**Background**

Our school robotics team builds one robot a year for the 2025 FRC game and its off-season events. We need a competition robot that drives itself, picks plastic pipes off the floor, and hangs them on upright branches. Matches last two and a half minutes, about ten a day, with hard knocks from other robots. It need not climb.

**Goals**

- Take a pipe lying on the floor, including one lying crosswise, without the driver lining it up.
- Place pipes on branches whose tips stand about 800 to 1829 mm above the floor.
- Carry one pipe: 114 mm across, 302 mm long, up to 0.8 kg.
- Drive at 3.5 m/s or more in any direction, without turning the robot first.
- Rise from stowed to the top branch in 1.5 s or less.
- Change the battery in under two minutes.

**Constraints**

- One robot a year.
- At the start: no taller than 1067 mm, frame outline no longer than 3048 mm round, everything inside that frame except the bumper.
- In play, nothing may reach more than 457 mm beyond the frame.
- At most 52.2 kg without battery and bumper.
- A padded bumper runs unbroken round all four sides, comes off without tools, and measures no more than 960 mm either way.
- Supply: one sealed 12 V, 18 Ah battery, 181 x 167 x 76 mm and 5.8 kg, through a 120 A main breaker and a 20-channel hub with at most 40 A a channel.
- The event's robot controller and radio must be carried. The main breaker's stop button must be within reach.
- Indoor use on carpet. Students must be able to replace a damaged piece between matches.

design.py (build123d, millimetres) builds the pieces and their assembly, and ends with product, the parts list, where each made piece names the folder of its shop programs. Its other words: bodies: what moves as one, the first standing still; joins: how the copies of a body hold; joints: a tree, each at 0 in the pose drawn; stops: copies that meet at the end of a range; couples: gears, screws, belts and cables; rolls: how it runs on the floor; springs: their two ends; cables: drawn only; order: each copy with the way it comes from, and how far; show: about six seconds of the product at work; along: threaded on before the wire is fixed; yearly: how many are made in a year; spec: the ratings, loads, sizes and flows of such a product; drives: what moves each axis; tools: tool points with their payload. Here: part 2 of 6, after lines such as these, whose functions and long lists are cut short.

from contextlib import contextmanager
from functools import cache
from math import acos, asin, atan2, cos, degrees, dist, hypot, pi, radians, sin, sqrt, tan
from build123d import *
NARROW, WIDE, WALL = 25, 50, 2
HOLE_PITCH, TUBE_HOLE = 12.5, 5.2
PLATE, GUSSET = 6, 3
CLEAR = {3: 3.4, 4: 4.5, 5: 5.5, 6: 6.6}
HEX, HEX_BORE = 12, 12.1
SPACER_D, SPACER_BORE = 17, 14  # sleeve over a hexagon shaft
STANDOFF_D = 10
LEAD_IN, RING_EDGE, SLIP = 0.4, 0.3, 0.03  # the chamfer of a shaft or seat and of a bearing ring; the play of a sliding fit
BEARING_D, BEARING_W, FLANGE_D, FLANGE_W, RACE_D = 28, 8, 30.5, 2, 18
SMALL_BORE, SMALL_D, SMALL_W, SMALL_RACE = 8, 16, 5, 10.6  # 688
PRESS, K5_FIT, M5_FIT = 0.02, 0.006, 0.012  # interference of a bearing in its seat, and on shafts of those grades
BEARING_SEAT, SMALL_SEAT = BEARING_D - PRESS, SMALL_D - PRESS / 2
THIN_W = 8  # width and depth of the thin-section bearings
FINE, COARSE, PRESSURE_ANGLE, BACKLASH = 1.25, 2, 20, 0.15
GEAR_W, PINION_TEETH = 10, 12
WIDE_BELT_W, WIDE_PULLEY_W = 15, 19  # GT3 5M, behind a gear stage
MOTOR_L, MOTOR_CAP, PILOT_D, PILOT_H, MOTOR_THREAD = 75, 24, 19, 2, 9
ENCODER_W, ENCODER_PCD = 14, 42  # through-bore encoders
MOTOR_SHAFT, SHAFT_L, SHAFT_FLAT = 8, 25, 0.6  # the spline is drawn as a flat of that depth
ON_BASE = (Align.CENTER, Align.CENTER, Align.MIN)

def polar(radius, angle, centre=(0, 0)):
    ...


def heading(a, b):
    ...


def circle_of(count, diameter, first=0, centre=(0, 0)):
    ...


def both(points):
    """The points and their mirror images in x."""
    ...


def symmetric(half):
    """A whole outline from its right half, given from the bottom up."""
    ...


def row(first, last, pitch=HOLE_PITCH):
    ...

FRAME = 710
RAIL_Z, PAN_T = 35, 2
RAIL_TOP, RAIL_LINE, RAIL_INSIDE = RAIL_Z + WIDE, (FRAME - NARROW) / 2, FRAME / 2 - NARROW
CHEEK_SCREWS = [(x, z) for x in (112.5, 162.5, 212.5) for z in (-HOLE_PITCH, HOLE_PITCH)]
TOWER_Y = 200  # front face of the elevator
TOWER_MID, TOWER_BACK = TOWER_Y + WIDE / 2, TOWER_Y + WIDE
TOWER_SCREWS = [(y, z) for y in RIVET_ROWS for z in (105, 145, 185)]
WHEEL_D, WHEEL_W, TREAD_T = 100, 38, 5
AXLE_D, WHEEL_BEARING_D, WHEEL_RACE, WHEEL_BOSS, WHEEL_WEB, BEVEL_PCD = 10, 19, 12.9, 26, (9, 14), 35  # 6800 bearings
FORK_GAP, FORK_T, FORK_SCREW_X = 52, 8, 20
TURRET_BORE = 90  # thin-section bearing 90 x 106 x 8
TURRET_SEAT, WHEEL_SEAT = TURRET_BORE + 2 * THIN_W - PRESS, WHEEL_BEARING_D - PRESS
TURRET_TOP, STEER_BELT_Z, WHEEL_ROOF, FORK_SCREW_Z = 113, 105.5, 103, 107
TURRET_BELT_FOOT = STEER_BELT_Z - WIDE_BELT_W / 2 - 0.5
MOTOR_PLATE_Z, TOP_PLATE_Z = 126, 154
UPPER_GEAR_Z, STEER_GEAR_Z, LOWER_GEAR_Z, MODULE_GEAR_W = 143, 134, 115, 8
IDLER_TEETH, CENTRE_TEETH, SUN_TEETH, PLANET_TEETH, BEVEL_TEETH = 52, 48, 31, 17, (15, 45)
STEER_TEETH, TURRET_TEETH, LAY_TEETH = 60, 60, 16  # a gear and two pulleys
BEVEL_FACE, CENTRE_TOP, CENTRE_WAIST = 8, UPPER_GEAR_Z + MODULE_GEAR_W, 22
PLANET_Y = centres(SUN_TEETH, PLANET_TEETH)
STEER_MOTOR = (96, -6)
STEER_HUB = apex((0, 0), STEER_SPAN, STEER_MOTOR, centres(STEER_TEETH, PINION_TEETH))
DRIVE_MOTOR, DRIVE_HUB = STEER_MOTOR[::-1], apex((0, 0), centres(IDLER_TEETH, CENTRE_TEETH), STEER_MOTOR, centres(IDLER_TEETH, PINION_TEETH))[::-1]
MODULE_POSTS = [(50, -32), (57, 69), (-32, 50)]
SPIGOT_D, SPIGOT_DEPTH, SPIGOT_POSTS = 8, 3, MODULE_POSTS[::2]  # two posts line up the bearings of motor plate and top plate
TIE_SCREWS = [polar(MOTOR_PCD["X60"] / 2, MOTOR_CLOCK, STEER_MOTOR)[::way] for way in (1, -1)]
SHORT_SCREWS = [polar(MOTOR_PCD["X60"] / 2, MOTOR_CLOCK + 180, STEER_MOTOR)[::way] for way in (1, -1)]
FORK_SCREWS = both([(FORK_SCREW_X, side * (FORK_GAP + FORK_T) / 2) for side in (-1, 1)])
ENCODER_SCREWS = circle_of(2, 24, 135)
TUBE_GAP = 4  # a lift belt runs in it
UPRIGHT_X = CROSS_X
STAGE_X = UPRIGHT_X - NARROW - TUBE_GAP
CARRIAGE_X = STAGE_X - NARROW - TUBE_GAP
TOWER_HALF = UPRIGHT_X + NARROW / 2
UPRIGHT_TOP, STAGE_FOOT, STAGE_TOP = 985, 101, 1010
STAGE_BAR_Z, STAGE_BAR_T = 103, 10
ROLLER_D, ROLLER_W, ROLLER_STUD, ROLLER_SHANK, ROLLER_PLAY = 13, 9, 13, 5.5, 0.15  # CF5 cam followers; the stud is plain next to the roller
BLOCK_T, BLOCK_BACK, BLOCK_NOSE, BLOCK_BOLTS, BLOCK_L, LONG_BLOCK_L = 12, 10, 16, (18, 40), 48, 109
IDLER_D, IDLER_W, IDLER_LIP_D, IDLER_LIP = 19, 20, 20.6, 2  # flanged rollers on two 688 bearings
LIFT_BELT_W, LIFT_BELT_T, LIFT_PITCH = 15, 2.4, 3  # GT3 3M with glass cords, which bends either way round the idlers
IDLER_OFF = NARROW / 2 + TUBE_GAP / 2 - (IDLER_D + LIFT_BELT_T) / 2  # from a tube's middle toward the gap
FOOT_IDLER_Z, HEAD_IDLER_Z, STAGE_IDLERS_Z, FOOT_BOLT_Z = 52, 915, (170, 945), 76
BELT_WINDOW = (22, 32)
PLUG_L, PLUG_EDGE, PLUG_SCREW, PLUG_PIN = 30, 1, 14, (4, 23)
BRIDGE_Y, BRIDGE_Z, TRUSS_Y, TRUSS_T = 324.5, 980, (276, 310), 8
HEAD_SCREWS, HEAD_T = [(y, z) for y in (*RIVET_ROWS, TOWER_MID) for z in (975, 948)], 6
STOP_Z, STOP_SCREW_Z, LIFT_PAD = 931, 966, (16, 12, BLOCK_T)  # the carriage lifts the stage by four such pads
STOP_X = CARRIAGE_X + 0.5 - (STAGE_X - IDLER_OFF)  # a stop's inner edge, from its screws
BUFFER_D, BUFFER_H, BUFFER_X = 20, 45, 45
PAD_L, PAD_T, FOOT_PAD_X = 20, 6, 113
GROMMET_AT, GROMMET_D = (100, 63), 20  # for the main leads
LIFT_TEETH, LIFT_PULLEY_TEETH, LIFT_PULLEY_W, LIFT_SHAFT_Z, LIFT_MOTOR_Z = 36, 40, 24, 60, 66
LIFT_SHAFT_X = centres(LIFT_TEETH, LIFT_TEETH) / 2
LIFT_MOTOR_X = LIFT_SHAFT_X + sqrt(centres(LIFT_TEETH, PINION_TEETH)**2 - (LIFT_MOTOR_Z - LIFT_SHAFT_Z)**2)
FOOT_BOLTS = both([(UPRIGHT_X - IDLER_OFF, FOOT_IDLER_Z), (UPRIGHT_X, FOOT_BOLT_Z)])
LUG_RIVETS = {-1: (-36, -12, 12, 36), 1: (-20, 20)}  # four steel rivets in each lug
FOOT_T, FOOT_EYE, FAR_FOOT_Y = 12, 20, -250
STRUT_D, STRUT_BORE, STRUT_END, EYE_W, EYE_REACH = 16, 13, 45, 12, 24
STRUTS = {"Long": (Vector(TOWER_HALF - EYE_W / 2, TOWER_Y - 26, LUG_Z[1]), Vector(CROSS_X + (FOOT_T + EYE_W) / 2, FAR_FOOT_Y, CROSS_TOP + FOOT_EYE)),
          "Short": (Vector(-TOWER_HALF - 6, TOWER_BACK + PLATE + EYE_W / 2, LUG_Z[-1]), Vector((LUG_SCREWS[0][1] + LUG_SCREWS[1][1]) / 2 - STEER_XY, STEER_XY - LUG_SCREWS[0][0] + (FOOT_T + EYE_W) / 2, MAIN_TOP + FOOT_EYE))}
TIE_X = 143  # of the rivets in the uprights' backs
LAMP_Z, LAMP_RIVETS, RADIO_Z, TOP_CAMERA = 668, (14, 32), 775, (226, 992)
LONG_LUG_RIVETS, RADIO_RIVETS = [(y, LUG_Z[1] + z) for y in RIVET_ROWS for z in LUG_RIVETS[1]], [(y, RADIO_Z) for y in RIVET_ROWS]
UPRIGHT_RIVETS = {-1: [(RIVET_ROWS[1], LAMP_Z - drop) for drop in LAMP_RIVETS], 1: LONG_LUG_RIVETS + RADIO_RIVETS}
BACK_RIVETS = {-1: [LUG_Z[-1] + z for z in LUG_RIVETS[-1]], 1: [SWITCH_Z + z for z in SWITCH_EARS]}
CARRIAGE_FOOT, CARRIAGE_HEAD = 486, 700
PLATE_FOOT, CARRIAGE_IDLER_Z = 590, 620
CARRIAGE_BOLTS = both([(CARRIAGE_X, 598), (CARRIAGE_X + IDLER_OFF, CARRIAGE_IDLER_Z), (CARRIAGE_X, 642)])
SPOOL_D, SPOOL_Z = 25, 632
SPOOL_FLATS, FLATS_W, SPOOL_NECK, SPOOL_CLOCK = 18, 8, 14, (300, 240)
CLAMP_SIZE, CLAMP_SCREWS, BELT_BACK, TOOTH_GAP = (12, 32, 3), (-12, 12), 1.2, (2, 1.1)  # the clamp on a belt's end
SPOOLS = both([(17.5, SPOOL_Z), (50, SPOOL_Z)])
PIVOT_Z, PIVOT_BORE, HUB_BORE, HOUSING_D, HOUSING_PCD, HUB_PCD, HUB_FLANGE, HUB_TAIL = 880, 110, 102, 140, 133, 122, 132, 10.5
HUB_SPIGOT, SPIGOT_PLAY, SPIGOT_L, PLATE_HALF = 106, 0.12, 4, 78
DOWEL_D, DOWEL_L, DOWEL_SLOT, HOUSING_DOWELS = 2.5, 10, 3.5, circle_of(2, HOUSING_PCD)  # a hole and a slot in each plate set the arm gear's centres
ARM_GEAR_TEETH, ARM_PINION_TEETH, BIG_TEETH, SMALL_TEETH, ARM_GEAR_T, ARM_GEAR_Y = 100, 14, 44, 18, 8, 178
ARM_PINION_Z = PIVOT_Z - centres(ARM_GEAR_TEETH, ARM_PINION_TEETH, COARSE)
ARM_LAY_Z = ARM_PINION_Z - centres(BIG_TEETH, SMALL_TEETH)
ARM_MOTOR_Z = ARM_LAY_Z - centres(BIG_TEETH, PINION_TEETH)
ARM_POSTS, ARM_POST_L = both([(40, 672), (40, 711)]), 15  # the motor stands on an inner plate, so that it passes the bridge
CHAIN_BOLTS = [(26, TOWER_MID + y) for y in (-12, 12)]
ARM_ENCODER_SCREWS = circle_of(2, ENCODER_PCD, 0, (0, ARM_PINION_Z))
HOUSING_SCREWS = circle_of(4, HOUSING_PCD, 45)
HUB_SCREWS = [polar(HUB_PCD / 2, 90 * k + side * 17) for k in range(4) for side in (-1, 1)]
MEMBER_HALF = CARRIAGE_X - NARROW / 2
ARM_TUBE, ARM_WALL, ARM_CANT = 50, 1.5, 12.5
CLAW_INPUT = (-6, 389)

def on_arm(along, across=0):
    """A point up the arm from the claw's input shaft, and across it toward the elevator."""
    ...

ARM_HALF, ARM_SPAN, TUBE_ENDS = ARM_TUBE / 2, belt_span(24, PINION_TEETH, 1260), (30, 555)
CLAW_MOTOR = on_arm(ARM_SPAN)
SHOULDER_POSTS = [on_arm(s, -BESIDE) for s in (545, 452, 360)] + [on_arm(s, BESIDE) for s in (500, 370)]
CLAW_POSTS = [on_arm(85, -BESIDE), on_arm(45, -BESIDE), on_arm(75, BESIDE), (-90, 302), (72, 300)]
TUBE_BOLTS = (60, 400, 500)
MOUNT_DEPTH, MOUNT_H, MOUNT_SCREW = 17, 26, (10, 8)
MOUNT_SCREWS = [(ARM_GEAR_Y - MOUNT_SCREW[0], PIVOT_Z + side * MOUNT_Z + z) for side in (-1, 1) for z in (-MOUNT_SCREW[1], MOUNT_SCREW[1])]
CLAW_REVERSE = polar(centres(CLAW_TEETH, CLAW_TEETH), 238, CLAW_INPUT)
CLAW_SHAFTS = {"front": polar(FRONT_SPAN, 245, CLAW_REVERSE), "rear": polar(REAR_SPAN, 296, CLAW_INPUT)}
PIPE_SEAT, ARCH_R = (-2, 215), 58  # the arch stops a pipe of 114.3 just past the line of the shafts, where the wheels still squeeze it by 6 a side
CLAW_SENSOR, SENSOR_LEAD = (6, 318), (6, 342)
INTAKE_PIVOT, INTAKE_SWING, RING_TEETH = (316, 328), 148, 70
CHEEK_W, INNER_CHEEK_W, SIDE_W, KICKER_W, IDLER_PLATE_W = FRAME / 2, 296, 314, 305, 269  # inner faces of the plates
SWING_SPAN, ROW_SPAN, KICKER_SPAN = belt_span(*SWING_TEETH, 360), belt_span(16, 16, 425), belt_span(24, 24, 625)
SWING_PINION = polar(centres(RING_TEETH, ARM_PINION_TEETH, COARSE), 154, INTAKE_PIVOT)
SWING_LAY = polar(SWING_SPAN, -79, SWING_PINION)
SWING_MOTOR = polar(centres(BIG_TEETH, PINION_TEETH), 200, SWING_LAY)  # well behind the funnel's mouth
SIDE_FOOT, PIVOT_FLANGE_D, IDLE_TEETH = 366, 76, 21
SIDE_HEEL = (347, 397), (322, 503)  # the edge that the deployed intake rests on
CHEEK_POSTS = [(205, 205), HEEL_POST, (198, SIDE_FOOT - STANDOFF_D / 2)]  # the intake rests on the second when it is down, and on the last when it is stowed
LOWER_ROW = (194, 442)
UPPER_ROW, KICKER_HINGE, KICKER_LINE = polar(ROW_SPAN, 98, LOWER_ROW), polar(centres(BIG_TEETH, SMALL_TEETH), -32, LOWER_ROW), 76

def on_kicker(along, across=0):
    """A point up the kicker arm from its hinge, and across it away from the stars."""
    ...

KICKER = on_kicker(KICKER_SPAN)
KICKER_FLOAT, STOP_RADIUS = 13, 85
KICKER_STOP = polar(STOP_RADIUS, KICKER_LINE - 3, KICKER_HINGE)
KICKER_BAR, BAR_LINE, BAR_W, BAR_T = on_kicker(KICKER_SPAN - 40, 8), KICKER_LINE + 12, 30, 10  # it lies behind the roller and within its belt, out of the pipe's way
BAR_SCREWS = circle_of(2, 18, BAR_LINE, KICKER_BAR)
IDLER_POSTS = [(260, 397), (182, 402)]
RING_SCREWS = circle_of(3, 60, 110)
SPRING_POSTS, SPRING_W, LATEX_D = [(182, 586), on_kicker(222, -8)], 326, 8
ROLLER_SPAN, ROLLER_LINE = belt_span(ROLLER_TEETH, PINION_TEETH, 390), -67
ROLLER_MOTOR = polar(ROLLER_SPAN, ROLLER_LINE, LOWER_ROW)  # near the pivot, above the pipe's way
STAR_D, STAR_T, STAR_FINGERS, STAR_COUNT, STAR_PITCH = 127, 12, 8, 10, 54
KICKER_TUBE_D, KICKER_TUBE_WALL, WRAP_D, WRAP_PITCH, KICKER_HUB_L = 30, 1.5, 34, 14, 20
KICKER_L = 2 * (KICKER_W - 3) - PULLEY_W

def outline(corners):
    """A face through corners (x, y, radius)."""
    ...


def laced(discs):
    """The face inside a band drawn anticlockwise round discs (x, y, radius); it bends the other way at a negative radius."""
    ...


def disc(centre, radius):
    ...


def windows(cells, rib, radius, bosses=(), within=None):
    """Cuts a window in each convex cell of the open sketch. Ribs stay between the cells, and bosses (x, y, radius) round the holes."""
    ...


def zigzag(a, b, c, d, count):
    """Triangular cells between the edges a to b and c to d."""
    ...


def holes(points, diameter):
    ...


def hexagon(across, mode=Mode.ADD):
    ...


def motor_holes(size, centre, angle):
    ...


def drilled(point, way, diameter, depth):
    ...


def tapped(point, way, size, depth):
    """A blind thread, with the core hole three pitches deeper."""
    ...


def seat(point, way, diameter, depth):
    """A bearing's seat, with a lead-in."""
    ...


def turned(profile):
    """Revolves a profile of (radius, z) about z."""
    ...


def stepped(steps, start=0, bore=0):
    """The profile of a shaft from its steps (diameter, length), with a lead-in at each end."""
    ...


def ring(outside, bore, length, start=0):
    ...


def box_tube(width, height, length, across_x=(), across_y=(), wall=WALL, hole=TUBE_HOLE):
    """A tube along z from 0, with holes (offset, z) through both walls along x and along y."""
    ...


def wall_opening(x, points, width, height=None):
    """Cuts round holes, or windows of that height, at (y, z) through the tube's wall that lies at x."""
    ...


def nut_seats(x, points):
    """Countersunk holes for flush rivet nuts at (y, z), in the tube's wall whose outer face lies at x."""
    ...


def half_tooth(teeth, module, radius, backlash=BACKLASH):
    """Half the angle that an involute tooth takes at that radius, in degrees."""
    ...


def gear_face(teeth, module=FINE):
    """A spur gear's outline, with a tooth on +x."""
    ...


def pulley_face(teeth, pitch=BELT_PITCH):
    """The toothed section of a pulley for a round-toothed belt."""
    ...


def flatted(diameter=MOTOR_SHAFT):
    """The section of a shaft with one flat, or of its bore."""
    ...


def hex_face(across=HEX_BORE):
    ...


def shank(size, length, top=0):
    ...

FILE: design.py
@cache
def make_module_top_plate():
    corner, centre, middle, post, tie, far = (-40, -40), (0, 0), MODULE_POSTS[1], MODULE_POSTS[0], TIE_SCREWS[0], (140, -30)
    half = lambda hub, inner: [[corner, (post[0], -48), post, centre], [centre, post, hub], [post, STEER_MOTOR, hub], [STEER_MOTOR, tie, hub], [hub, tie, inner],
                               [post, (post[0], -48), (110, -48), STEER_MOTOR], [STEER_MOTOR, (110, -48), far], [STEER_MOTOR, far, (140, 30), tie]]
    cells = half(STEER_HUB, middle) + [[point[::-1] for point in cell] for cell in half(DRIVE_HUB[::-1], middle[::-1])] + [[centre, STEER_HUB, DRIVE_HUB], [STEER_HUB, middle, DRIVE_HUB]]
    bosses = [(0, 0, 16), *((x, y, 10) for x, y in (STEER_HUB, DRIVE_HUB)), *((x, y, 13) for x, y in (STEER_MOTOR, DRIVE_MOTOR)), *((x, y, 6.5) for x, y in MODULE_POSTS + TIE_SCREWS), *((x, y, 7) for x, y in SHORT_SCREWS)]
    rim = laced([(0, 0, 39), (*STEER_MOTOR, 33), (*DRIVE_MOTOR, 33)])
    with BuildPart() as plate:
        with BuildSketch():
            add(rim)
            windows(cells, 3.5, 2, bosses, rim)
            holes([STEER_MOTOR, DRIVE_MOTOR], PILOT_D)
            holes(MODULE_POSTS + TIE_SCREWS, CLEAR[5])
            holes(SHORT_SCREWS, 8)
            holes([centre, STEER_HUB, DRIVE_HUB], SMALL_D - 3)
            holes(ENCODER_SCREWS, 3)
        extrude(amount=PLATE)
        for x, y in (centre, STEER_HUB, DRIVE_HUB):
            seat((x, y, 0), Z, SMALL_SEAT, SMALL_W)
        for x, y in SPIGOT_POSTS:
            drilled((x, y, 0), Z, SPIGOT_D, SPIGOT_DEPTH)
    return plate.part


@cache
def make_spigot_post():
    spigot = SPIGOT_D - SLIP, SPIGOT_DEPTH - 0.5
    with BuildPart() as post:
        turned(stepped([spigot, (STANDOFF_D + 1, TOP_PLATE_Z - MOTOR_PLATE_Z - PLATE), spigot], -spigot[1], CLEAR[5]))
    return post.part


@cache
def make_turret():
    """The steering pulley, whose spigot stands in the main bearing. z = 0 is the floor."""
    neck, belt_foot = TURRET_BORE / 2, TURRET_BELT_FOOT
    with BuildPart() as turret:
        turned([(0, RAIL_TOP), (neck - LEAD_IN, RAIL_TOP), (neck, RAIL_TOP + LEAD_IN), (neck, RAIL_TOP + THIN_W), (neck + 3, RAIL_TOP + THIN_W), (neck + 3, belt_foot), (0, belt_foot)])
        extrude(Pos(0, 0, belt_foot) * pulley_face(TURRET_TEETH), TURRET_TOP - belt_foot)
        with BuildSketch(Plane.XY.offset(RAIL_TOP)):
            RectangleRounded(76, WHEEL_W + 3, 3.5)
        extrude(amount=WHEEL_ROOF - RAIL_TOP, mode=Mode.SUBTRACT)
        with BuildSketch(Plane.XY.offset(WHEEL_ROOF)):
            for side in (-1, 1):
                add(outline([(side * 8, -17, 3.5), (side * 35, -17, 3.5), (side * 35, -2, 3.5), (side * 8, -2, 3.5)]))
                add(outline([(side * 8, 2, 3.5), (side * 35, 2, 3.5), (side * 35, 17, 3.5), (side * 8, 17, 3.5)]))
        extrude(amount=TURRET_TOP - WHEEL_ROOF, mode=Mode.SUBTRACT)
        drilled((0, 0, WHEEL_ROOF), Z, SMALL_BORE, TURRET_TOP - WHEEL_ROOF)
        for side in (-1, 1):
            drilled((0, side * PLANET_Y, RAIL_TOP), Z, SMALL_D - 3, TURRET_TOP - RAIL_TOP)
        seat((0, PLANET_Y, RAIL_TOP), Z, SMALL_SEAT, SMALL_W)
        seat((0, PLANET_Y, TURRET_TOP), -Z, SMALL_SEAT, SMALL_W)
        for x, y in FORK_SCREWS:
            drilled((x, y, RAIL_TOP), Z, CLEAR[4], TURRET_TOP - RAIL_TOP)
            drilled((x, y, FORK_SCREW_Z), Z, 8, TURRET_TOP - FORK_SCREW_Z)
    return turret.part


@cache
def make_wheel_fork():
    """About the axle; its shoulders lap the main bearing's inner ring."""
    top = RAIL_TOP - WHEEL_D / 2
    with BuildPart() as fork:
        with BuildSketch():
            add(outline(symmetric([(8, -10, 8), (33, top - 10, 6), (33, top, 0), (13, top, 0), (13, 16, 4)])))
            holes([(0, 0)], CLEAR[5])
        extrude(amount=FORK_T)
        for side in (-1, 1):
            tapped((side * FORK_SCREW_X, top, FORK_T / 2), -Y, 4, 10)
    return fork.part


@cache
def make_wheel_hub():
    half, rim, boss, land = WHEEL_W / 2, WHEEL_D / 2 - TREAD_T, WHEEL_BOSS / 2, WHEEL_SEAT / 2 - 1.5
    with BuildPart() as hub:
        turned([(land, -half), (boss, -half), (boss, WHEEL_WEB[0]), (rim - 3, WHEEL_WEB[0]), (rim - 3, -half), (rim, -half), (rim, half), (rim - 3, half), (rim - 3, WHEEL_WEB[1]), (boss, WHEEL_WEB[1]),
                (boss, half), (land, half)])
        for side in (-1, 1):
            seat((0, 0, side * half), -side * Z, WHEEL_SEAT, SMALL_W)
        for points, diameter in ((circle_of(3, BEVEL_PCD), CLEAR[4]), (circle_of(6, 64, 30), 16)):
            for x, y in points:
                drilled((x, y, WHEEL_WEB[0]), Z, diameter, WHEEL_WEB[1] - WHEEL_WEB[0])
    return hub.part


@cache
def make_wheel_tread():
    return ring(WHEEL_D, WHEEL_D - 2 * TREAD_T, WHEEL_W, -WHEEL_W / 2)


@cache
def make_wheel_axle():
    collar = (FORK_GAP - WHEEL_W) / 2
    with BuildPart() as axle:
        turned(stepped([(AXLE_D, FORK_GAP - collar), (WHEEL_RACE - 0.4, collar)], -FORK_GAP / 2))
        for side in (-1, 1):
            tapped((0, 0, side * FORK_GAP / 2), -side * Z, 5, 11)
    return axle.part


@cache
def make_axle_collar():
    return ring(WHEEL_RACE - 0.4, AXLE_D + 0.1, (FORK_GAP - WHEEL_W) / 2)


def bevel_gear(teeth, mate, inner, outer):
    """A straight bevel gear with its apex at the origin and its back toward -z; inner and outer close its profile toward the axis."""
    cone, reach = atan2(teeth, mate), FINE * hypot(teeth, mate) / 2
    toe, virtual = 1 - BEVEL_FACE / reach, teeth / cos(cone)
    heel = lambda rise: (reach * sin(cone) + rise * cos(cone), -reach * cos(cone) + rise * sin(cone))
    tip, root = heel(FINE), heel(-1.6 * FINE)
    with BuildPart() as gear:
        turned([*outer, root, tip, (toe * tip[0], toe * tip[1]), (toe * root[0], toe * root[1]), *inner])
        rises = [k * FINE for k in (-1.25, 0, 1.1)]
        radii = [FINE * virtual / 2 + rise for rise in rises]
        widths = [r * radians(180 / virtual - half_tooth(virtual, FINE, r, 2 * BACKLASH)) for r in radii]
        gap = [Vector(heel(rise)[0], side * width, heel(rise)[1]) for side in (-1, 1) for rise, width in list(zip(rises, widths))[::side]]
        with PolarLocations(0, teeth, 180 / teeth):
            add(Solid.make_loft([Wire.make_polygon([point * k for point in gap]) for k in (toe - 0.02, 1.02)], True), mode=Mode.SUBTRACT)
    return gear.part


@cache
def make_bevel_wheel():
    back, front = WHEEL_WEB[1] - PLANET_Y, -9
    with BuildPart() as gear:
        add(bevel_gear(*BEVEL_TEETH[::-1], [(WHEEL_BOSS / 2, front)], [(WHEEL_BOSS / 2, back), (26, back)]))
        for x, y in circle_of(3, BEVEL_PCD):
            drilled((x, y, back), Z, 4, 12)
    return gear.part


@cache
def make_bevel_pinion():
    """With its shaft, which runs up through the turret."""
    shoulder, flat, end = (WHEEL_D / 2 - z for z in (RAIL_TOP, TURRET_TOP, LOWER_GEAR_Z + MODULE_GEAR_W + 1))
    with BuildPart() as pinion:
        add(bevel_gear(*BEVEL_TEETH, [(0, -21)], [(0, flat), ((SMALL_BORE + M5_FIT) / 2, flat), ((SMALL_BORE + M5_FIT) / 2, shoulder), (SMALL_RACE / 2, shoulder), (SMALL_RACE / 2, -30)]))
        extrude(Pos(0, 0, end) * flatted(), flat - end)
    return pinion.part


def idler_gear(teeth, level, tail, journal, shoulder, bonded=0):
    """A gear in one with its journals. z = 0 is the floor; that much of its tail is thinner, for a bonded pulley."""
    foot = MOTOR_PLATE_Z + PLATE
    profile = stepped([(journal, foot - tail), (shoulder, level - foot), (SMALL_RACE - 0.2, TOP_PLATE_Z - level - 0.2), (SMALL_BORE, SMALL_W - 0.4)], tail)
    if bonded:
        radius = journal / 2 - SLIP
        profile[1:3] = [(radius - LEAD_IN, tail), (radius, tail + LEAD_IN), (radius, tail + bonded), (journal / 2, tail + bonded + 2)]
    with BuildPart() as gear:
        turned(profile)
        extrude(Pos(0, 0, level) * gear_face(teeth), MODULE_GEAR_W)
    return gear.part


@cache
def make_drive_idler():
    return idler_gear(IDLER_TEETH, UPPER_GEAR_Z, MOTOR_PLATE_Z + PLATE - SMALL_W + 0.5, SMALL_BORE, SMALL_RACE - 0.1)


@cache
def make_steering_gear():
    """Its pulley is keyed by the flat, and bonded with retaining compound."""
    with BuildPart() as gear:
        add(idler_gear(STEER_TEETH, STEER_GEAR_Z, STEER_BELT_Z - WIDE_PULLEY_W / 2, AXLE_D, WHEEL_RACE - 0.4, WIDE_PULLEY_W))
        with Locations((AXLE_D / 2 - SHAFT_FLAT + 2, 0, STEER_BELT_Z)):
            Box(4, 10, WIDE_PULLEY_W, mode=Mode.SUBTRACT)
    return gear.part


@cache
def make_centre_gear():
    """Two gears on one sleeve, which turns on the centre post."""
    with BuildPart() as gear:
        add(ring(CENTRE_WAIST, SMALL_D - 3, CENTRE_TOP - LOWER_GEAR_Z, LOWER_GEAR_Z))
        for teeth, level in ((SUN_TEETH, LOWER_GEAR_Z), (CENTRE_TEETH, UPPER_GEAR_Z)):
            extrude(Pos(0, 0, level) * gear_face(teeth), MODULE_GEAR_W)
        drilled((0, 0, LOWER_GEAR_Z), Z, SMALL_D - 3, CENTRE_TOP - LOWER_GEAR_Z)
        seat((0, 0, LOWER_GEAR_Z), Z, SMALL_SEAT, SMALL_W)
        seat((0, 0, CENTRE_TOP), -Z, SMALL_SEAT, SMALL_W)
    return gear.part


@cache
def make_centre_post():
    top = TOP_PLATE_Z + SMALL_W
    with BuildPart() as post:
        turned(stepped([(SMALL_BORE + 0.03, TURRET_TOP - WHEEL_ROOF), (SMALL_RACE - 0.2, LOWER_GEAR_Z - TURRET_TOP), (SMALL_BORE, top - LOWER_GEAR_Z)], WHEEL_ROOF))
        drilled((0, 0, top), -Z, 6.1, 3)
    return post.part


@cache
def make_magnet():
    with BuildPart() as magnet:
        Cylinder(3, 3, align=ON_BASE)
    return magnet.part


@cache
def make_encoder():
    with BuildPart() as encoder:
        with BuildSketch():
            SlotCenterToCenter(24, 9)
            holes(circle_of(2, 24), CLEAR[3])
        extrude(amount=3)
        with BuildSketch():
            add(outline([(-8.5, -13, 6), (8.5, -13, 6), (8.5, 24, 3), (-8.5, 24, 3)]))
        extrude(amount=9)
    return encoder.part

# ---------------------------------------------------------------- Elevator
def upright(side):
    """+x is the robot's; z = 0 is the floor."""
    inner, outer = -side * NARROW / 2, side * NARROW / 2
    through = [(-side * IDLER_OFF, z) for z in (FOOT_IDLER_Z, HEAD_IDLER_Z)] + [(0, FOOT_BOLT_Z)] + [(0, UPRIGHT_TOP - z) for z in BLOCK_BOLTS]
    with BuildPart() as tube:
        add(Pos(0, 0, RAIL_Z) * box_tube(NARROW, WIDE, UPRIGHT_TOP - RAIL_Z, across_y=[(x, z - RAIL_Z) for x, z in through]))
        wall_opening(inner, [(0, FOOT_IDLER_Z + 2), (0, HEAD_IDLER_Z)], *BELT_WINDOW)
        wall_opening(outer, [(y - TOWER_MID, z) for y, z in UPRIGHT_RIVETS[side]], TUBE_HOLE)
        nut_seats(outer, [(y - TOWER_MID, z) for y, z in TOWER_SCREWS + HEAD_SCREWS])
        for z in BACK_RIVETS[side]:
            drilled((side * (TIE_X - UPRIGHT_X), WIDE / 2, z), -Y, TUBE_HOLE, WALL)
    return tube.part


@cache
def make_near_upright():
    return upright(-1)


@cache
def make_far_upright():
    return upright(1)


@cache
def make_stage_tube():
    """+x looks outward; z = 0 is the floor."""
    through = [(0, STAGE_FOOT + z) for z in BLOCK_BOLTS] + [(IDLER_OFF, STAGE_IDLERS_Z[0]), (-IDLER_OFF, STAGE_IDLERS_Z[1]), (-IDLER_OFF, STOP_SCREW_Z), (-PLUG_PIN[0], STAGE_TOP - PLUG_PIN[1])]
    bar = [(y, STAGE_BAR_Z + STAGE_BAR_T / 2) for y in (-PLUG_SCREW, PLUG_SCREW)]
    with BuildPart() as tube:
        add(Pos(0, 0, STAGE_FOOT) * box_tube(NARROW, WIDE, STAGE_TOP - STAGE_FOOT, across_y=[(x, z - STAGE_FOOT) for x, z in through]))
        wall_opening(NARROW / 2, [(0, STAGE_IDLERS_Z[0])], *BELT_WINDOW)
        wall_opening(-NARROW / 2, [(0, STAGE_IDLERS_Z[1])], *BELT_WINDOW)
        wall_opening(-NARROW / 2, bar, TUBE_HOLE)
        wall_opening(NARROW / 2, bar, 10)
    return tube.part


@cache
def make_stage_bar():
    half = STAGE_X - NARROW / 2
    with BuildPart() as bar:
        with BuildSketch():
            Rectangle(2 * half, WIDE)
            RectangleRounded(20, 22, 4, mode=Mode.SUBTRACT)
            with Locations(*both([(26, 0), (66, 0)])):
                RectangleRounded(14, 34, 5, mode=Mode.SUBTRACT)
            holes(both([(BUFFER_X, 0)]), 6)
        extrude(amount=STAGE_BAR_T)
        for x, y in both([(half, -PLUG_SCREW), (half, PLUG_SCREW)]):
            tapped((x, y, STAGE_BAR_T / 2), (-x, 0, 0), 5, 12)
    return bar.part


@cache
def make_tube_plug():
    """Its face is z = 0; it reaches up into the tube."""
    with BuildPart() as plug:
        Box(NARROW - 2 * WALL - 0.3, WIDE - 2 * WALL - 0.3, PLUG_L, align=ON_BASE)
        chamfer(plug.edges().group_by(Axis.Z)[-1], PLUG_EDGE)
        for side in (-1, 1):
            tapped((PLUG_PIN[0], side * (WIDE / 2 - WALL - 0.15), PLUG_PIN[1]), -side * Y, 5, 12)
        for y in (-PLUG_SCREW, 0, PLUG_SCREW):
            tapped((0, y, 0), Z, 5, 12)
    return plug.part


def plug_pins(length):
    return [(PLUG_PIN[0], PLUG_PIN[1]), (PLUG_PIN[0], length - PLUG_PIN[1])]


@cache
def make_bridge():
    return box_tube(NARROW, WIDE, 2 * TOWER_HALF, [(y, TOWER_HALF + z) for z in row(-112.5, 112.5) for y in (-HOLE_PITCH, 0, HOLE_PITCH)], plug_pins(2 * TOWER_HALF))


@cache
def make_truss_plate():
    outer, inner, front, back = STAGE_X + NARROW / 2, STAGE_X - NARROW / 2, *TRUSS_Y
    half = [(outer, back, 6), (outer, TOWER_Y, 3), (inner, TOWER_Y, 3), (inner, front, 10)]
    with BuildPart() as plate:
        with BuildSketch():
            add(outline(symmetric(half)))
            for side in (-1, 1):
                windows(zigzag((-side * 8, front + 2), (side * 108, front + 2), (-side * 8, back - 2), (side * 108, back - 2), 5), 5, 2)
            holes(both([(STAGE_X, TOWER_MID + y) for y in (-PLUG_SCREW, 0, PLUG_SCREW)]), CLEAR[5])
        extrude(amount=TRUSS_T)
    return plate.part


@cache
def make_head_gusset():
    """In y and z."""
    back, top = BRIDGE_Y + NARROW / 2, BRIDGE_Z + WIDE / 2
    with BuildPart() as gusset:
        with BuildSketch():
            add(outline([(TOWER_Y, 920, 4), (TOWER_BACK, 920, 10), (TOWER_BACK + 25, top - WIDE, 10), (back, top - WIDE, 3), (back, top, 3), (TOWER_Y, top, 6)]))
            holes(HEAD_SCREWS, CLEAR[5])
            holes([(BRIDGE_Y, BRIDGE_Z + z) for z in (-PLUG_SCREW, 0, PLUG_SCREW)], CLEAR[5])
            holes([(TOP_CAMERA[0] + y, TOP_CAMERA[1]) for y in (-10, 10)], CLEAR[4])
        extrude(amount=HEAD_T)
    return gusset.part


def guide_block(hand, length, extra=()):
    """It lies on a tube's face (z = 0), with the tube's end at y = 0 and the next tube toward hand * x. One hand is drilled for the screws, the other tapped."""
    reach = NARROW / 2 + TUBE_GAP
    with BuildPart() as block:
        with BuildSketch():
            add(outline([(-hand * BLOCK_BACK, -length, 3), (hand * (reach - 0.5), -length, 0), (hand * (reach - 0.5), BLOCK_NOSE, 1), (-hand * BLOCK_BACK, BLOCK_NOSE, 8)]))
            holes([(0, -y) for y in BLOCK_BOLTS] + [(hand * x, -y) for x, y in extra], CLEAR[5] if hand > 0 else 5)
            holes([(hand * (reach - ROLLER_D / 2 - ROLLER_PLAY), BLOCK_NOSE / 2)], 5)
        extrude(amount=BLOCK_T)
        tapped((hand * (reach - 0.5), -2, ROLLER_D / 2 + ROLLER_PLAY), -hand * X, 5, ROLLER_STUD + 2)
        drilled((hand * (reach - 0.5), -2, ROLLER_D / 2 + ROLLER_PLAY), -hand * X, 5.1, ROLLER_SHANK + 0.5)
        drilled((hand * (reach - ROLLER_D / 2 - ROLLER_PLAY), BLOCK_NOSE / 2, 0), Z, 5.1, ROLLER_SHANK + 0.5)
    return block.part


@cache
def make_guide_block(hand):
    return guide_block(hand, BLOCK_L)


@cache
def make_head_block(hand):
    return guide_block(hand, LONG_BLOCK_L, [(IDLER_OFF, UPRIGHT_TOP - HEAD_IDLER_Z)])


@cache
def make_cam_follower():
    with BuildPart() as follower:
        turned([(0, ROLLER_W + 0.5), (ROLLER_D / 2 - 0.4, ROLLER_W + 0.5), (ROLLER_D / 2, ROLLER_W), (ROLLER_D / 2, 0.5), (4.5, 0.5), (4.5, 0), *shank(5, ROLLER_STUD)])
        extrude(Pos(0, 0, ROLLER_W + 0.5) * hex_face(3), -3, mode=Mode.SUBTRACT)
    return follower.part


@cache
def make_idler_sleeve():
    """It stands between a tube's walls, and carries an idler's bearings."""
    half = WIDE / 2 - WALL - 0.1
    with BuildPart() as sleeve:
        turned(stepped([(STANDOFF_D, half - IDLER_W / 2), (SMALL_BORE + K5_FIT, half + IDLER_W / 2)], -half, TUBE_HOLE))
    return sleeve.part


@cache
def make_idler_roller():
    half, tread, lip, land = IDLER_W / 2, IDLER_D / 2, IDLER_LIP_D / 2, SMALL_D / 2 - 1.5
    with BuildPart() as roller:
        turned([(land, -half), (lip, -half), (lip, IDLER_LIP - half), (tread, IDLER_LIP - half), (tread, half - IDLER_LIP), (lip, half - IDLER_LIP), (lip, half), (land, half)])
        for side in (-1, 1):
            seat((0, 0, side * half), -side * Z, SMALL_SEAT, SMALL_W)
    return roller.part


@cache
def make_carriage_stop(hole):
    """One lies on each face of a stage tube, with its pad over the outer part of the top of the carriage's guide block."""
    foot, top = STOP_Z + LIFT_PAD[1], STOP_SCREW_Z + 9
    with BuildPart() as stop:
        with BuildSketch():
            add(outline([(STOP_X, foot, 1), (STOP_X + LIFT_PAD[0] + 1, foot, 0), (STOP_X + LIFT_PAD[0] + 1, foot - 6, 2), (6, foot - 6, 3), (6, top, 4), (-7, top, 6), (STOP_X, foot + 10, 4)]))
            holes([(0, STAGE_IDLERS_Z[1]), (0, STOP_SCREW_Z)], hole)
        extrude(amount=BLOCK_T)
    return stop.part


@cache
def make_lift_pad():
    with BuildPart() as pad:
        Box(*LIFT_PAD)
    return pad.part


@cache
def make_stop_pad():
    with BuildPart() as pad:
        Box(PAD_L, PAD_T, PLATE)
    return pad.part


@cache
def make_grommet():
    """For a plate from z = 0 to its thickness."""
    bore, neck, lip = GROMMET_D / 2 - 4, GROMMET_D / 2, GROMMET_D / 2 + 1.5
    with BuildPart() as grommet:
        turned([(bore, -2), (lip, -2), (lip, 0), (neck, 0), (neck, PLATE), (lip, PLATE), (neck - 1, PLATE + 2), (bore, PLATE + 2)])
    return grommet.part


@cache
def make_buffer():
    with BuildPart() as buffer:
        turned([(0, BUFFER_H), (BUFFER_D / 2 - 2, BUFFER_H), (BUFFER_D / 2, BUFFER_H - 4), (BUFFER_D / 2, 0), *shank(6, 10)])
    return buffer.part


def foot_plate(motors):
    """In x and z; it ties the uprights together and carries the lift's shafts."""
    top = RAIL_TOP - 3  # the stage lands on the pads, which stand proud of it
    hump = [(90, top, 3), (80, 100, 8), (25, 100, 8), (15, top, 3)] if motors else []
    notch = [(FOOT_PAD_X + x * (PAD_L / 2 + 0.5), z, 0) for x, z in ((1, top), (1, RAIL_TOP - PAD_T), (-1, RAIL_TOP - PAD_T), (-1, top))]
    with BuildPart() as plate:
        with BuildSketch():
            add(outline(symmetric([(TOWER_HALF, RAIL_Z, 0), (TOWER_HALF, RAIL_TOP, 0), (TOWER_HALF - 20, RAIL_TOP, 2), (TOWER_HALF - 23, top, 0), *notch, *hump])))
            holes(both([(LIFT_SHAFT_X, LIFT_SHAFT_Z)]), BEARING_SEAT)
            holes(FOOT_BOLTS, 5 if motors else CLEAR[5])
            holes(both([GROMMET_AT]), GROMMET_D)
            for centre in both([(LIFT_MOTOR_X, LIFT_MOTOR_Z)]) if motors else ():
                motor_holes("X60", centre, 90)
        extrude(amount=PLATE)
    return plate.part


@cache
def make_lift_motor_plate():
    return foot_plate(True)


@cache
def make_lift_back_plate():
    return foot_plate(False)


def strut_lug(rivet_holes, corners):
    """About the strut's eye; the rivets at its corners are given anticlockwise."""
    with BuildPart() as lug:
        with BuildSketch():
            add(laced([(0, 0, 10), *((*rivet_holes[k], 7) for k in corners)]))
            holes(rivet_holes, TUBE_HOLE)
            holes([(0, 0)], 6)
        extrude(amount=PLATE)
    return lug.part


@cache
def make_long_lug():
    eye = STRUTS["Long"][0]
    return strut_lug([(y - eye.Y, z - eye.Z) for y, z in LONG_LUG_RIVETS], (0, 2, 3, 1))


@cache
def make_short_lug():
    return strut_lug([(-TIE_X - STRUTS["Short"][0].X, z) for z in LUG_RIVETS[-1]], (0, 3))


@cache
def make_strut_foot():
    with BuildPart() as foot:
        with BuildSketch():
            add(outline(symmetric([(19, 0, 0), (19, 8, 0), (7.5, 8, 1.5), (7.5, FOOT_EYE + 8, 7)])))
            holes([(0, FOOT_EYE)], 6)
        extrude(amount=FOOT_T)
        for side in (-1, 1):
            drilled((side * HOLE_PITCH, 0, FOOT_T / 2), Y, CLEAR[5], 8)
    return foot.part


@cache
def make_strut_tube(kind):
    top, foot = STRUTS[kind]
    return ring(STRUT_D, STRUT_BORE, (top - foot).length - 2 * (EYE_REACH + STRUT_END))


@cache
def make_strut_end():
    with BuildPart() as end:
        turned([(0, 0), (5, 0), (STRUT_D / 2, 8), (STRUT_D / 2, STRUT_END), (STRUT_BORE / 2 - 0.08, STRUT_END), (STRUT_BORE / 2 - 0.08, STRUT_END + 24.5), (STRUT_BORE / 2 - 0.6, STRUT_END + 25), (0, STRUT_END + 25)])
        tapped((0, 0, 0), Z, 6, 15)
    return end.part


@cache
def make_rod_end():
    """Its shank runs along +z, its eye lies across x."""
    with BuildPart() as eye:
        Cylinder(10, 6, rotation=(0, 90, 0))
        Cylinder(2.9, 12, align=ON_BASE)
        with Locations((0, 0, 12)):
            Cylinder(3, EYE_REACH, align=ON_BASE)
        Sphere(6.4, mode=Mode.SUBTRACT)
    return eye.part


@cache
def make_rod_end_ball():
    with BuildPart() as ball:
        Sphere(6.4)
        Cylinder(4.4, EYE_W)
        Cylinder(7, EYE_W, mode=Mode.INTERSECT)
        Cylinder(3.02, EYE_W, mode=Mode.SUBTRACT)
    return ball.part


# ---------------------------------------------------------------- Carriage
@cache
def make_carriage_tube():
    """+x looks outward; z = 0 is the floor."""
    through = [(0, z) for b in BLOCK_BOLTS for z in (CARRIAGE_FOOT + b, CARRIAGE_HEAD - b)] + [(x - CARRIAGE_X, z) for x, z in CARRIAGE_BOLTS if x > 0]
    plug = [(y, CARRIAGE_FOOT + NARROW / 2) for y in (-PLUG_SCREW, PLUG_SCREW)]
    with BuildPart() as tube:
        add(Pos(0, 0, CARRIAGE_FOOT) * box_tube(NARROW, WIDE, CARRIAGE_HEAD - CARRIAGE_FOOT, across_y=[(x, z - CARRIAGE_FOOT) for x, z in through]))
        for side in (-1, 1):
            wall_opening(side * NARROW / 2, [(0, CARRIAGE_IDLER_Z)], *BELT_WINDOW)
        wall_opening(-NARROW / 2, plug, TUBE_HOLE)
        wall_opening(NARROW / 2, plug, 10)
    return tube.part


@cache
def make_carriage_member():
    with BuildPart() as tube:
        add(box_tube(NARROW, WIDE, 2 * MEMBER_HALF, across_y=plug_pins(2 * MEMBER_HALF)))
        for side in (-1, 1):
            wall_opening(side * NARROW / 2, [(0, MEMBER_HALF)], 24, 22)
            wall_opening(side * NARROW / 2, [(y - TOWER_MID, MEMBER_HALF + x) for x, y in CHAIN_BOLTS], TUBE_HOLE)
    return tube.part

def carriage_plate(front):
    """In x and z, pocketed between its bearings."""
    edge, waist = CARRIAGE_X + NARROW / 2, MEMBER_HALF + 1
    notch = (CARRIAGE_HEAD - BLOCK_L - 2, CARRIAGE_HEAD + BLOCK_NOSE + 2)
    rim = outline(symmetric([(edge, PLATE_FOOT, 4), (edge, notch[0], 2), (waist, notch[0], 3), (waist, notch[1], 3), (PLATE_HALF, notch[1], 3), (PLATE_HALF, PIVOT_Z + PLATE_HALF, PLATE_HALF - 1)]))
    lay, pinion, cross, pivot = (0, ARM_LAY_Z), (0, ARM_PINION_Z), (0, 680), (0, PIVOT_Z)
    inner, outer = SPOOLS[1], SPOOLS[3]
    half = [[(0, PLATE_FOOT + 2), (34, PLATE_FOOT + 2), inner], [(34, PLATE_FOOT + 2), outer, inner], [(34, PLATE_FOOT + 2), (70, PLATE_FOOT + 2), (70, SPOOL_Z), outer],
            [inner, outer, (40, 672), cross], [outer, (66, SPOOL_Z), (66, 700), (40, 672)], [cross, (40, 672), (66, 700), lay], [lay, (66, 700), (66, 752)],
            [lay, (66, 752), (40, 800), pinion], [pinion, (40, 800), (0, 830)], [(66, 752), (72, 752), (72, 840), (40, 800)], [(40, 800), (72, 840), (0, 840)]]
    cells = half + [[(-x, z) for x, z in cell] for cell in half] + [[SPOOLS[0], inner, cross], [SPOOLS[0], (0, PLATE_FOOT + 2), inner]]
    motor_bosses = [] if front else [(0, ARM_MOTOR_Z, 41), *((x, z, 7) for x, z in ARM_POSTS + ARM_ENCODER_SCREWS)]
    with BuildPart() as plate:
        with BuildSketch():
            add(rim)
            windows(cells, 4, 2.5, [(*lay, 19), (*pinion, 19), (*pivot, HOUSING_D / 2 + 2), *((x, z, 17.5) for x, z in SPOOLS), *motor_bosses])
            holes([pivot], PIVOT_BORE + 2 * THIN_W - 5)
            holes([(x, PIVOT_Z + z) for x, z in HOUSING_SCREWS], CLEAR[4])
            holes([(HOUSING_DOWELS[0][0], PIVOT_Z)], DOWEL_D)
            with Locations((HOUSING_DOWELS[1][0], PIVOT_Z)):
                SlotOverall(DOWEL_SLOT, DOWEL_D, mode=Mode.SUBTRACT)
            holes([lay, pinion] if front else [pinion], BEARING_SEAT)
            holes(SPOOLS, BEARING_SEAT if front else SPOOL_NECK + 0.2)
            holes(CARRIAGE_BOLTS, CLEAR[5] if front else 5)
            if not front:
                holes([(0, ARM_MOTOR_Z)], 73)
                holes(ARM_POSTS, CLEAR[5])
                holes(ARM_ENCODER_SCREWS, CLEAR[4])
        extrude(amount=PLATE)
    return plate.part


@cache
def make_arm_motor_plate():
    with BuildPart() as plate:
        with BuildSketch():
            add(laced([(*ARM_POSTS[0], 8), (*ARM_POSTS[1], 8), (*ARM_POSTS[3], 8), (0, ARM_LAY_Z, 20), (*ARM_POSTS[2], 8)]))
            holes([(0, ARM_LAY_Z)], BEARING_SEAT)
            holes(ARM_POSTS, CLEAR[5])
            motor_holes("X60", (0, ARM_MOTOR_Z), 0)
        extrude(amount=PLATE)
    return plate.part


@cache
def make_carriage_front_plate():
    return carriage_plate(True)


@cache
def make_carriage_back_plate():
    return carriage_plate(False)


@cache
def make_belt_spool():
    """A belt's end is clamped with its teeth in the grooves. A spanner on the flats winds it taut; then the lock bar goes over the hexagon tail."""
    tail, flat = 2 * PLATE - 0.5, SPOOL_FLATS / 2
    with BuildPart() as spool:
        turned(stepped([(SPOOL_NECK, tail), (SPOOL_D, WIDE - 1), (RACE_D, 1), (HEX, BEARING_W)], -tail))
        with BuildSketch(Plane.XY.offset(-tail)):
            Circle(SPOOL_NECK)
            hexagon(HEX, Mode.SUBTRACT)
        extrude(amount=PLATE, mode=Mode.SUBTRACT)
        tapped((0, 0, WIDE + BEARING_W), -Z, 6, 12)
        tapped((0, 0, -tail), Z, 6, 12)
        for side, level, start, length in ((-1, flat, 0, FLATS_W), (1, flat, 0, (WIDE + CLAMP_SIZE[1] + 1) / 2), (1, flat - BELT_BACK, (WIDE - LIFT_BELT_W - 1) / 2, LIFT_BELT_W + 1)):
            with Locations((side * (level + 3), 0, start)):
                Box(6, SPOOL_D, length, align=ON_BASE, mode=Mode.SUBTRACT)
        with BuildSketch(Plane.YZ.offset(flat - BELT_BACK)):
            with Locations(*((y * LIFT_PITCH, WIDE / 2) for y in row(-1.5, 1.5, 1))):
                SlotOverall(LIFT_BELT_W + 1, TOOTH_GAP[0], rotation=90)
        extrude(amount=-TOOTH_GAP[1], mode=Mode.SUBTRACT)
        for z in CLAMP_SCREWS:
            tapped((flat, 0, WIDE / 2 + z), -X, 3, 7)
    return spool.part


@cache
def make_belt_clamp():
    with BuildPart() as clamp:
        with BuildSketch():
            RectangleRounded(*CLAMP_SIZE[:2], 2)
            holes([(0, y) for y in CLAMP_SCREWS], CLEAR[3])
        extrude(amount=CLAMP_SIZE[2])
    return clamp.part


@cache
def make_lock_bar():
    """It keys two spools to each other; its twelve-pointed holes take them at every 30 degrees."""
    ends = [(x, 0) for x, _ in SPOOLS[1::2]]
    with BuildPart() as bar:
        with BuildSketch():
            add(laced([(*end, 12) for end in ends]))
            with Locations(*ends):
                for angle in (0, 30):
                    RegularPolygon(HEX / 2 + 0.1, 6, major_radius=False, rotation=angle, mode=Mode.SUBTRACT)
        extrude(amount=PLATE)
    return bar.part


@cache
def make_pivot_housing():
    bore = PIVOT_BORE + 2 * THIN_W
    with BuildPart() as housing:
        add(ring(HOUSING_D, bore - 4, WIDE))
        for z, way in ((0, Z), (WIDE, -Z)):
            seat((0, 0, z), way, bore - PRESS, THIN_W)
            for x, y in HOUSING_SCREWS:
                tapped((x, y, z), way, 4, 9)
            for x, y in HOUSING_DOWELS:
                drilled((x, y, z), way, DOWEL_D, DOWEL_L / 2 + 1)
    return housing.part


@cache
def make_dowel():
    with BuildPart() as pin:
        turned(stepped([(DOWEL_D, DOWEL_L)]))
    return pin.part


@cache
def make_pivot_hub():
    """The arm's hollow shaft, from the gear's back toward +z; its spigot centres the gear."""
    spigot = (HUB_SPIGOT - SPIGOT_PLAY) / 2
    neck, journal, end = TOWER_Y - ARM_GEAR_Y - ARM_GEAR_T, PIVOT_BORE / 2, TOWER_BACK - ARM_GEAR_Y - ARM_GEAR_T
    with BuildPart() as hub:
        turned([(HUB_BORE / 2, -SPIGOT_L), (spigot - LEAD_IN, -SPIGOT_L), (spigot, LEAD_IN - SPIGOT_L), (spigot, 0), (HUB_FLANGE / 2, 0), (HUB_FLANGE / 2, 5), (journal + 2.5, 5), (journal + 2.5, neck), (journal, neck), (journal, end), (journal - 1.5, end), (journal - 1.5, end + 2),
                (journal, end + 2), (journal, end + HUB_TAIL - LEAD_IN), (journal - LEAD_IN, end + HUB_TAIL), (HUB_BORE / 2, end + HUB_TAIL)])
        for x, y in HUB_SCREWS:
            drilled((x, y, 0), Z, 4, 5)
    return hub.part


@cache
def make_circlip():
    with BuildPart() as clip:
        add(ring(PIVOT_BORE + 6, PIVOT_BORE - 3, 1.9))
        Box(PIVOT_BORE, 6, 4, align=(Align.MIN, Align.CENTER, Align.CENTER), mode=Mode.SUBTRACT)
    return clip.part


@cache
def make_arm_gear():
    inside, outside = circle_of(12, 120, 0), circle_of(12, 200, 15)
    cells = [cell for k in range(12) for cell in ([inside[k - 1], inside[k], outside[k - 1]], [inside[k], outside[k], outside[k - 1]])]
    with BuildPart() as part:
        with BuildSketch():
            add(gear_face(ARM_GEAR_TEETH, COARSE))
            windows(cells, 4, 2.5, [(0, 0, HUB_FLANGE / 2)], disc((0, 0), 94))
            holes([(0, 0)], HUB_SPIGOT)
            holes(HUB_SCREWS, CLEAR[4])
        extrude(amount=ARM_GEAR_T)
    return part.part

# ---------------------------------------------------------------- Arm and claw
@cache
def make_arm_tube():
    return box_tube(ARM_TUBE, ARM_TUBE, TUBE_ENDS[1] - TUBE_ENDS[0], [(0, s - TUBE_ENDS[0]) for s in TUBE_BOLTS], wall=ARM_WALL, hole=STANDOFF_D + 0.1)


@cache
def make_arm_mount():
    """It stands on the arm gear (z = 0), between the shoulder plates."""
    with BuildPart() as mount:
        Box(ARM_TUBE, MOUNT_H, MOUNT_DEPTH, align=ON_BASE)
        for side in (-1, 1):
            drilled((side * HUB_SCREWS[2][0], 0, 0), Z, CLEAR[4], MOUNT_DEPTH)
            for y in (-MOUNT_SCREW[1], MOUNT_SCREW[1]):
                tapped((side * ARM_HALF, y, MOUNT_SCREW[0]), -side * X, 5, 12)
    return mount.part


@cache
def make_shoulder_plate():
    back = ARM_GEAR_Y - 0.5
    with BuildPart() as plate:
        with BuildSketch():
            add(outline([(*on_arm(348, -39), 5), (*on_arm(348, 39), 5), (back, 800, 10), (back, 958, 10), (*on_arm(ARM_SPAN + 34, 22), 20), (*on_arm(ARM_SPAN + 34, -39), 28)]))
            motor_holes("X60", CLAW_MOTOR, -ARM_CANT)
            holes(SHOULDER_POSTS + MOUNT_SCREWS + [on_arm(s) for s in TUBE_BOLTS[1:]], CLEAR[5])
            holes([(154, PIVOT_Z)], 22)
        extrude(amount=PLATE)
    return plate.part


@cache
def make_claw_plate():
    with BuildPart() as plate:
        with BuildSketch():
            add(laced([(*CLAW_SHAFTS["rear"], 22), (*CLAW_POSTS[4], 16), (*CLAW_POSTS[2], 10), (*CLAW_POSTS[0], 10), (*CLAW_POSTS[3], 22), (*CLAW_SHAFTS["front"], 22), (*PIPE_SEAT, -ARCH_R)]))
            holes([CLAW_INPUT, CLAW_REVERSE, *CLAW_SHAFTS.values()], BEARING_SEAT)
            holes(CLAW_POSTS + [on_arm(TUBE_BOLTS[0])], CLEAR[5])
            holes(circle_of(2, 18, 0, CLAW_SENSOR), CLEAR[3])
            holes([SENSOR_LEAD], 8)
        extrude(amount=PLATE)
    return plate.part


@cache
def make_compliant_wheel(diameter, width, spokes):
    rim = diameter / 2 - 4
    cells = [[(0, 0), polar(diameter, 360 * k / spokes), polar(diameter, 360 * (k + 1) / spokes)] for k in range(spokes)]
    with BuildPart() as part:
        with BuildSketch():
            Circle(diameter / 2)
            windows(cells, 3, 1.2, [(0, 0, 12)], disc((0, 0), rim + 3))
            hexagon(HEX_BORE, Mode.SUBTRACT)
        extrude(amount=width / 2, both=True)
    return part.part


@cache
def make_pipe_sensor():
    """Its window looks along -y, and its lead leaves at +y."""
    with BuildPart() as sensor:
        with BuildSketch():
            RectangleRounded(28, 20, 3)
        extrude(amount=12)
        for x, y in circle_of(2, 18):
            drilled((x, y, 0), Z, 3, 8)
        drilled((0, -10, 6), Y, 6, 1)
    return sensor.part

# ---------------------------------------------------------------- Intake
def cheek(driven):
    with BuildPart() as plate:
        with BuildSketch():
            add(outline([(100, RAIL_Z + 2, 5), (240, RAIL_Z + 2, 5), (FRAME / 2, 110, 20), (FRAME / 2, 170, 100), (332, 442, 52), (150, 354, 6), (164, 140, 30), (100, RAIL_TOP, 10)]))
            holes([INTAKE_PIVOT], BEARING_SEAT)
            holes([(x, RAIL_Z + WIDE / 2 + z) for x, z in CHEEK_SCREWS], CLEAR[5])
            if driven:
                holes([SWING_PINION, SWING_LAY], BEARING_SEAT)
                holes(CHEEK_POSTS + circle_of(4, 48, 0, SWING_LAY), CLEAR[5])
            else:
                holes(circle_of(2, ENCODER_PCD, 90, INTAKE_PIVOT), CLEAR[4])
        extrude(amount=PLATE)
    return plate.part


@cache
def make_near_cheek():
    return cheek(True)


@cache
def make_far_cheek():
    return cheek(False)


@cache
def make_inner_cheek():
    with BuildPart() as plate:
        with BuildSketch():
            add(laced([(*CHEEK_POSTS[0], 10), (*CHEEK_POSTS[1], 10), (*SWING_PINION, 20), (*CHEEK_POSTS[2], 10)]))
            holes([SWING_PINION, SWING_LAY], BEARING_SEAT)
            holes(CHEEK_POSTS, CLEAR[5])
            motor_holes("X60", SWING_MOTOR, 110)
        extrude(amount=PLATE)
    return plate.part


def routed_hexagon(centre):
    """A hole for a hexagon shaft, with its corners relieved for a 3 mm cutter."""
    add(Pos(*centre) * hex_face(), mode=Mode.SUBTRACT)
    holes(circle_of(6, HEX_BORE / cos(radians(30)) - 3, 0, centre), 3.2)


def side_plate(near):
    foot = [(176, SIDE_FOOT, 8), (214, SIDE_FOOT, 6), (226, 381, 8), (254, 381, 8)] if near else [(176, SIDE_FOOT, 8), (200, SIDE_FOOT, 8), (208, 322, 24)]
    with BuildPart() as plate:
        with BuildSketch():
            add(outline([*foot, (289, 287, 20), (352, 294, 25), (*SIDE_HEEL[0], 60), (*SIDE_HEEL[1], 15), (243, 550, 40), (200, 597, 30), (186, 641, 19), (143, 630, 19)]))
            holes([LOWER_ROW, UPPER_ROW], BEARING_SEAT)
            holes([KICKER_STOP, SPRING_POSTS[0], *((INTAKE_PIVOT[0] + x, INTAKE_PIVOT[1] + z) for x, z in RING_SCREWS)], CLEAR[5])
            add(outline([(272, 420, 6), (312, 464, 6), (273, 470, 6)]), mode=Mode.SUBTRACT)
            routed_hexagon(INTAKE_PIVOT)
            if near:
                add(outline([(194, 464, 10), (242, 508, 10), (176, 578, 10)]), mode=Mode.SUBTRACT)
                holes([KICKER_HINGE], BEARING_SEAT)
                holes(IDLER_POSTS, CLEAR[5])
            else:
                routed_hexagon(KICKER_HINGE)
                motor_holes("X44", ROLLER_MOTOR, ROLLER_LINE + 90)
        extrude(amount=PLATE)
    return plate.part


@cache
def make_near_side_plate():
    return side_plate(True)


@cache
def make_far_side_plate():
    return side_plate(False)


@cache
def make_kicker_arm():
    """It rocks on the idler shaft, as far as the stop pin's slot allows. Its waist clears the bumper."""
    stop, tip = heading(KICKER_HINGE, KICKER_STOP), KICKER_SPAN + 20
    rim = [(-21, -21, 20), (-21, 21, 20), (70, 21, 100), (130, 15, 100), (175, 15, 100), (205, 19, 100), (tip, 20, 19), (tip, -20, 19), (85, -28, 200)]
    with BuildPart() as plate:
        with BuildSketch():
            add(outline([(*on_kicker(along, across), radius) for along, across, radius in rim]))
            holes([KICKER_HINGE, KICKER], BEARING_SEAT)
            holes(BAR_SCREWS + SPRING_POSTS[1:], CLEAR[5])
            SlotArc(Edge.make_three_point_arc(*(polar(STOP_RADIUS, stop + KICKER_FLOAT * k, KICKER_HINGE) for k in (0, 0.5, 1))), STANDOFF_D + 0.2, mode=Mode.SUBTRACT)
            add(outline([(*on_kicker(along, across), 4) for along, across in ((108, -17), (108, 7), (190, 3), (190, -13))]), mode=Mode.SUBTRACT)
        extrude(amount=PLATE)
    return plate.part


@cache
def make_idler_plate():
    with BuildPart() as plate:
        with BuildSketch():
            add(laced([(*IDLER_POSTS[1], 9), (*IDLER_POSTS[0], 9), (*KICKER_HINGE, 20), (*LOWER_ROW, 20)]))
            holes([KICKER_HINGE, LOWER_ROW], BEARING_SEAT)
            holes(IDLER_POSTS, CLEAR[5])
        extrude(amount=PLATE)
    return plate.part


def idle_rim():
    """The part of the intake gear's rim that never meets the pinion: it is cut away, to stay inside the frame."""
    half = IDLE_TEETH * 180 / RING_TEETH
    return outline([(*polar(radius, angle), r) for radius, angle, r in ((65, -half, 2), (90, -half, 0), (120, 0, 0), (90, half, 0), (65, half, 2))])


@cache
def make_ring_gear():
    with BuildPart() as part:
        with BuildSketch():
            add(gear_face(RING_TEETH, COARSE))
            add(idle_rim(), mode=Mode.SUBTRACT)
            hexagon(HEX_BORE, Mode.SUBTRACT)
            holes(RING_SCREWS, 5)
            holes(circle_of(3, 76, 50)[1:], 38)
            holes(circle_of(3, 98, 110)[:2] + [polar(38, 62)], 22)
        extrude(amount=GEAR_W)
    return part.part


@cache
def make_pivot_flange():
    """It takes the pivot shaft's torque to the far side plate."""
    with BuildPart() as flange:
        with BuildSketch():
            Circle(PIVOT_FLANGE_D / 2)
            hexagon(HEX_BORE, Mode.SUBTRACT)
            holes(RING_SCREWS, 5)
        extrude(amount=GEAR_W)
    return flange.part


@cache
def make_pivot_tube():
    return ring(18, SPACER_BORE, 2 * SIDE_W)


@cache
def make_kicker_bar():
    with BuildPart() as bar:
        Box(BAR_W, BAR_T, 2 * KICKER_W, align=ON_BASE)
        for x, y in circle_of(2, 18):
            tapped((x, y, 0), Z, 5, 12)
            tapped((x, y, 2 * KICKER_W), -Z, 5, 12)
    return bar.part


@cache
def make_star_wheel():
    pitch = 360 / STAR_FINGERS
    finger = [(18, -pitch / 2, 3), (STAR_D / 2, -2.6, 1), (STAR_D / 2, 2.6, 1)]
    with BuildPart() as star:
        with BuildSketch():
            add(outline([(*polar(r - 4 * (r < 20), a + pitch * k), round_off) for k in range(STAR_FINGERS) for r, a, round_off in finger]))
            hexagon(HEX_BORE, Mode.SUBTRACT)
        extrude(amount=STAR_T / 2, both=True)
    return star.part


@cache
def make_kicker_tube():
    return ring(KICKER_TUBE_D, KICKER_TUBE_D - 2 * KICKER_TUBE_WALL, KICKER_L - 4)


@cache
def make_kicker_hub():
    with BuildPart() as hub:
        turned(stepped([(KICKER_TUBE_D, 2), (KICKER_TUBE_D - 2 * KICKER_TUBE_WALL - 0.1, KICKER_HUB_L - 2)]))
        extrude(hex_face(), KICKER_HUB_L, mode=Mode.SUBTRACT)
    return hub.part


@cache
def make_grip_wrap():
    length, radius = KICKER_L - 4, WRAP_D / 2
    laps = [point for z in row(WRAP_PITCH, length - 2, WRAP_PITCH) for point in ((radius, z - 0.8), (radius - 0.8, z))]
    with BuildPart() as wrap:
        turned([(KICKER_TUBE_D / 2, 0), (radius - 0.8, 0), *laps, (radius, length), (KICKER_TUBE_D / 2, length)])
    return wrap.part


@cache
def make_latex_spring():
    """Tubing with an eye tied at each end, along x."""
    length = dist(*SPRING_POSTS)
    with BuildPart() as spring:
        with BuildSketch():
            with Locations((0, 0), (length, 0)):
                Circle(STANDOFF_D / 2 + 3)
        extrude(amount=2, both=True)
        add(Solid.make_cylinder(LATEX_D / 2, length - 14, Plane((7, 0, 0), z_dir=(1, 0, 0))))
        for x in (0, length):
            drilled((x, 0, -5), Z, STANDOFF_D - 0.3, 10)
    return spring.part
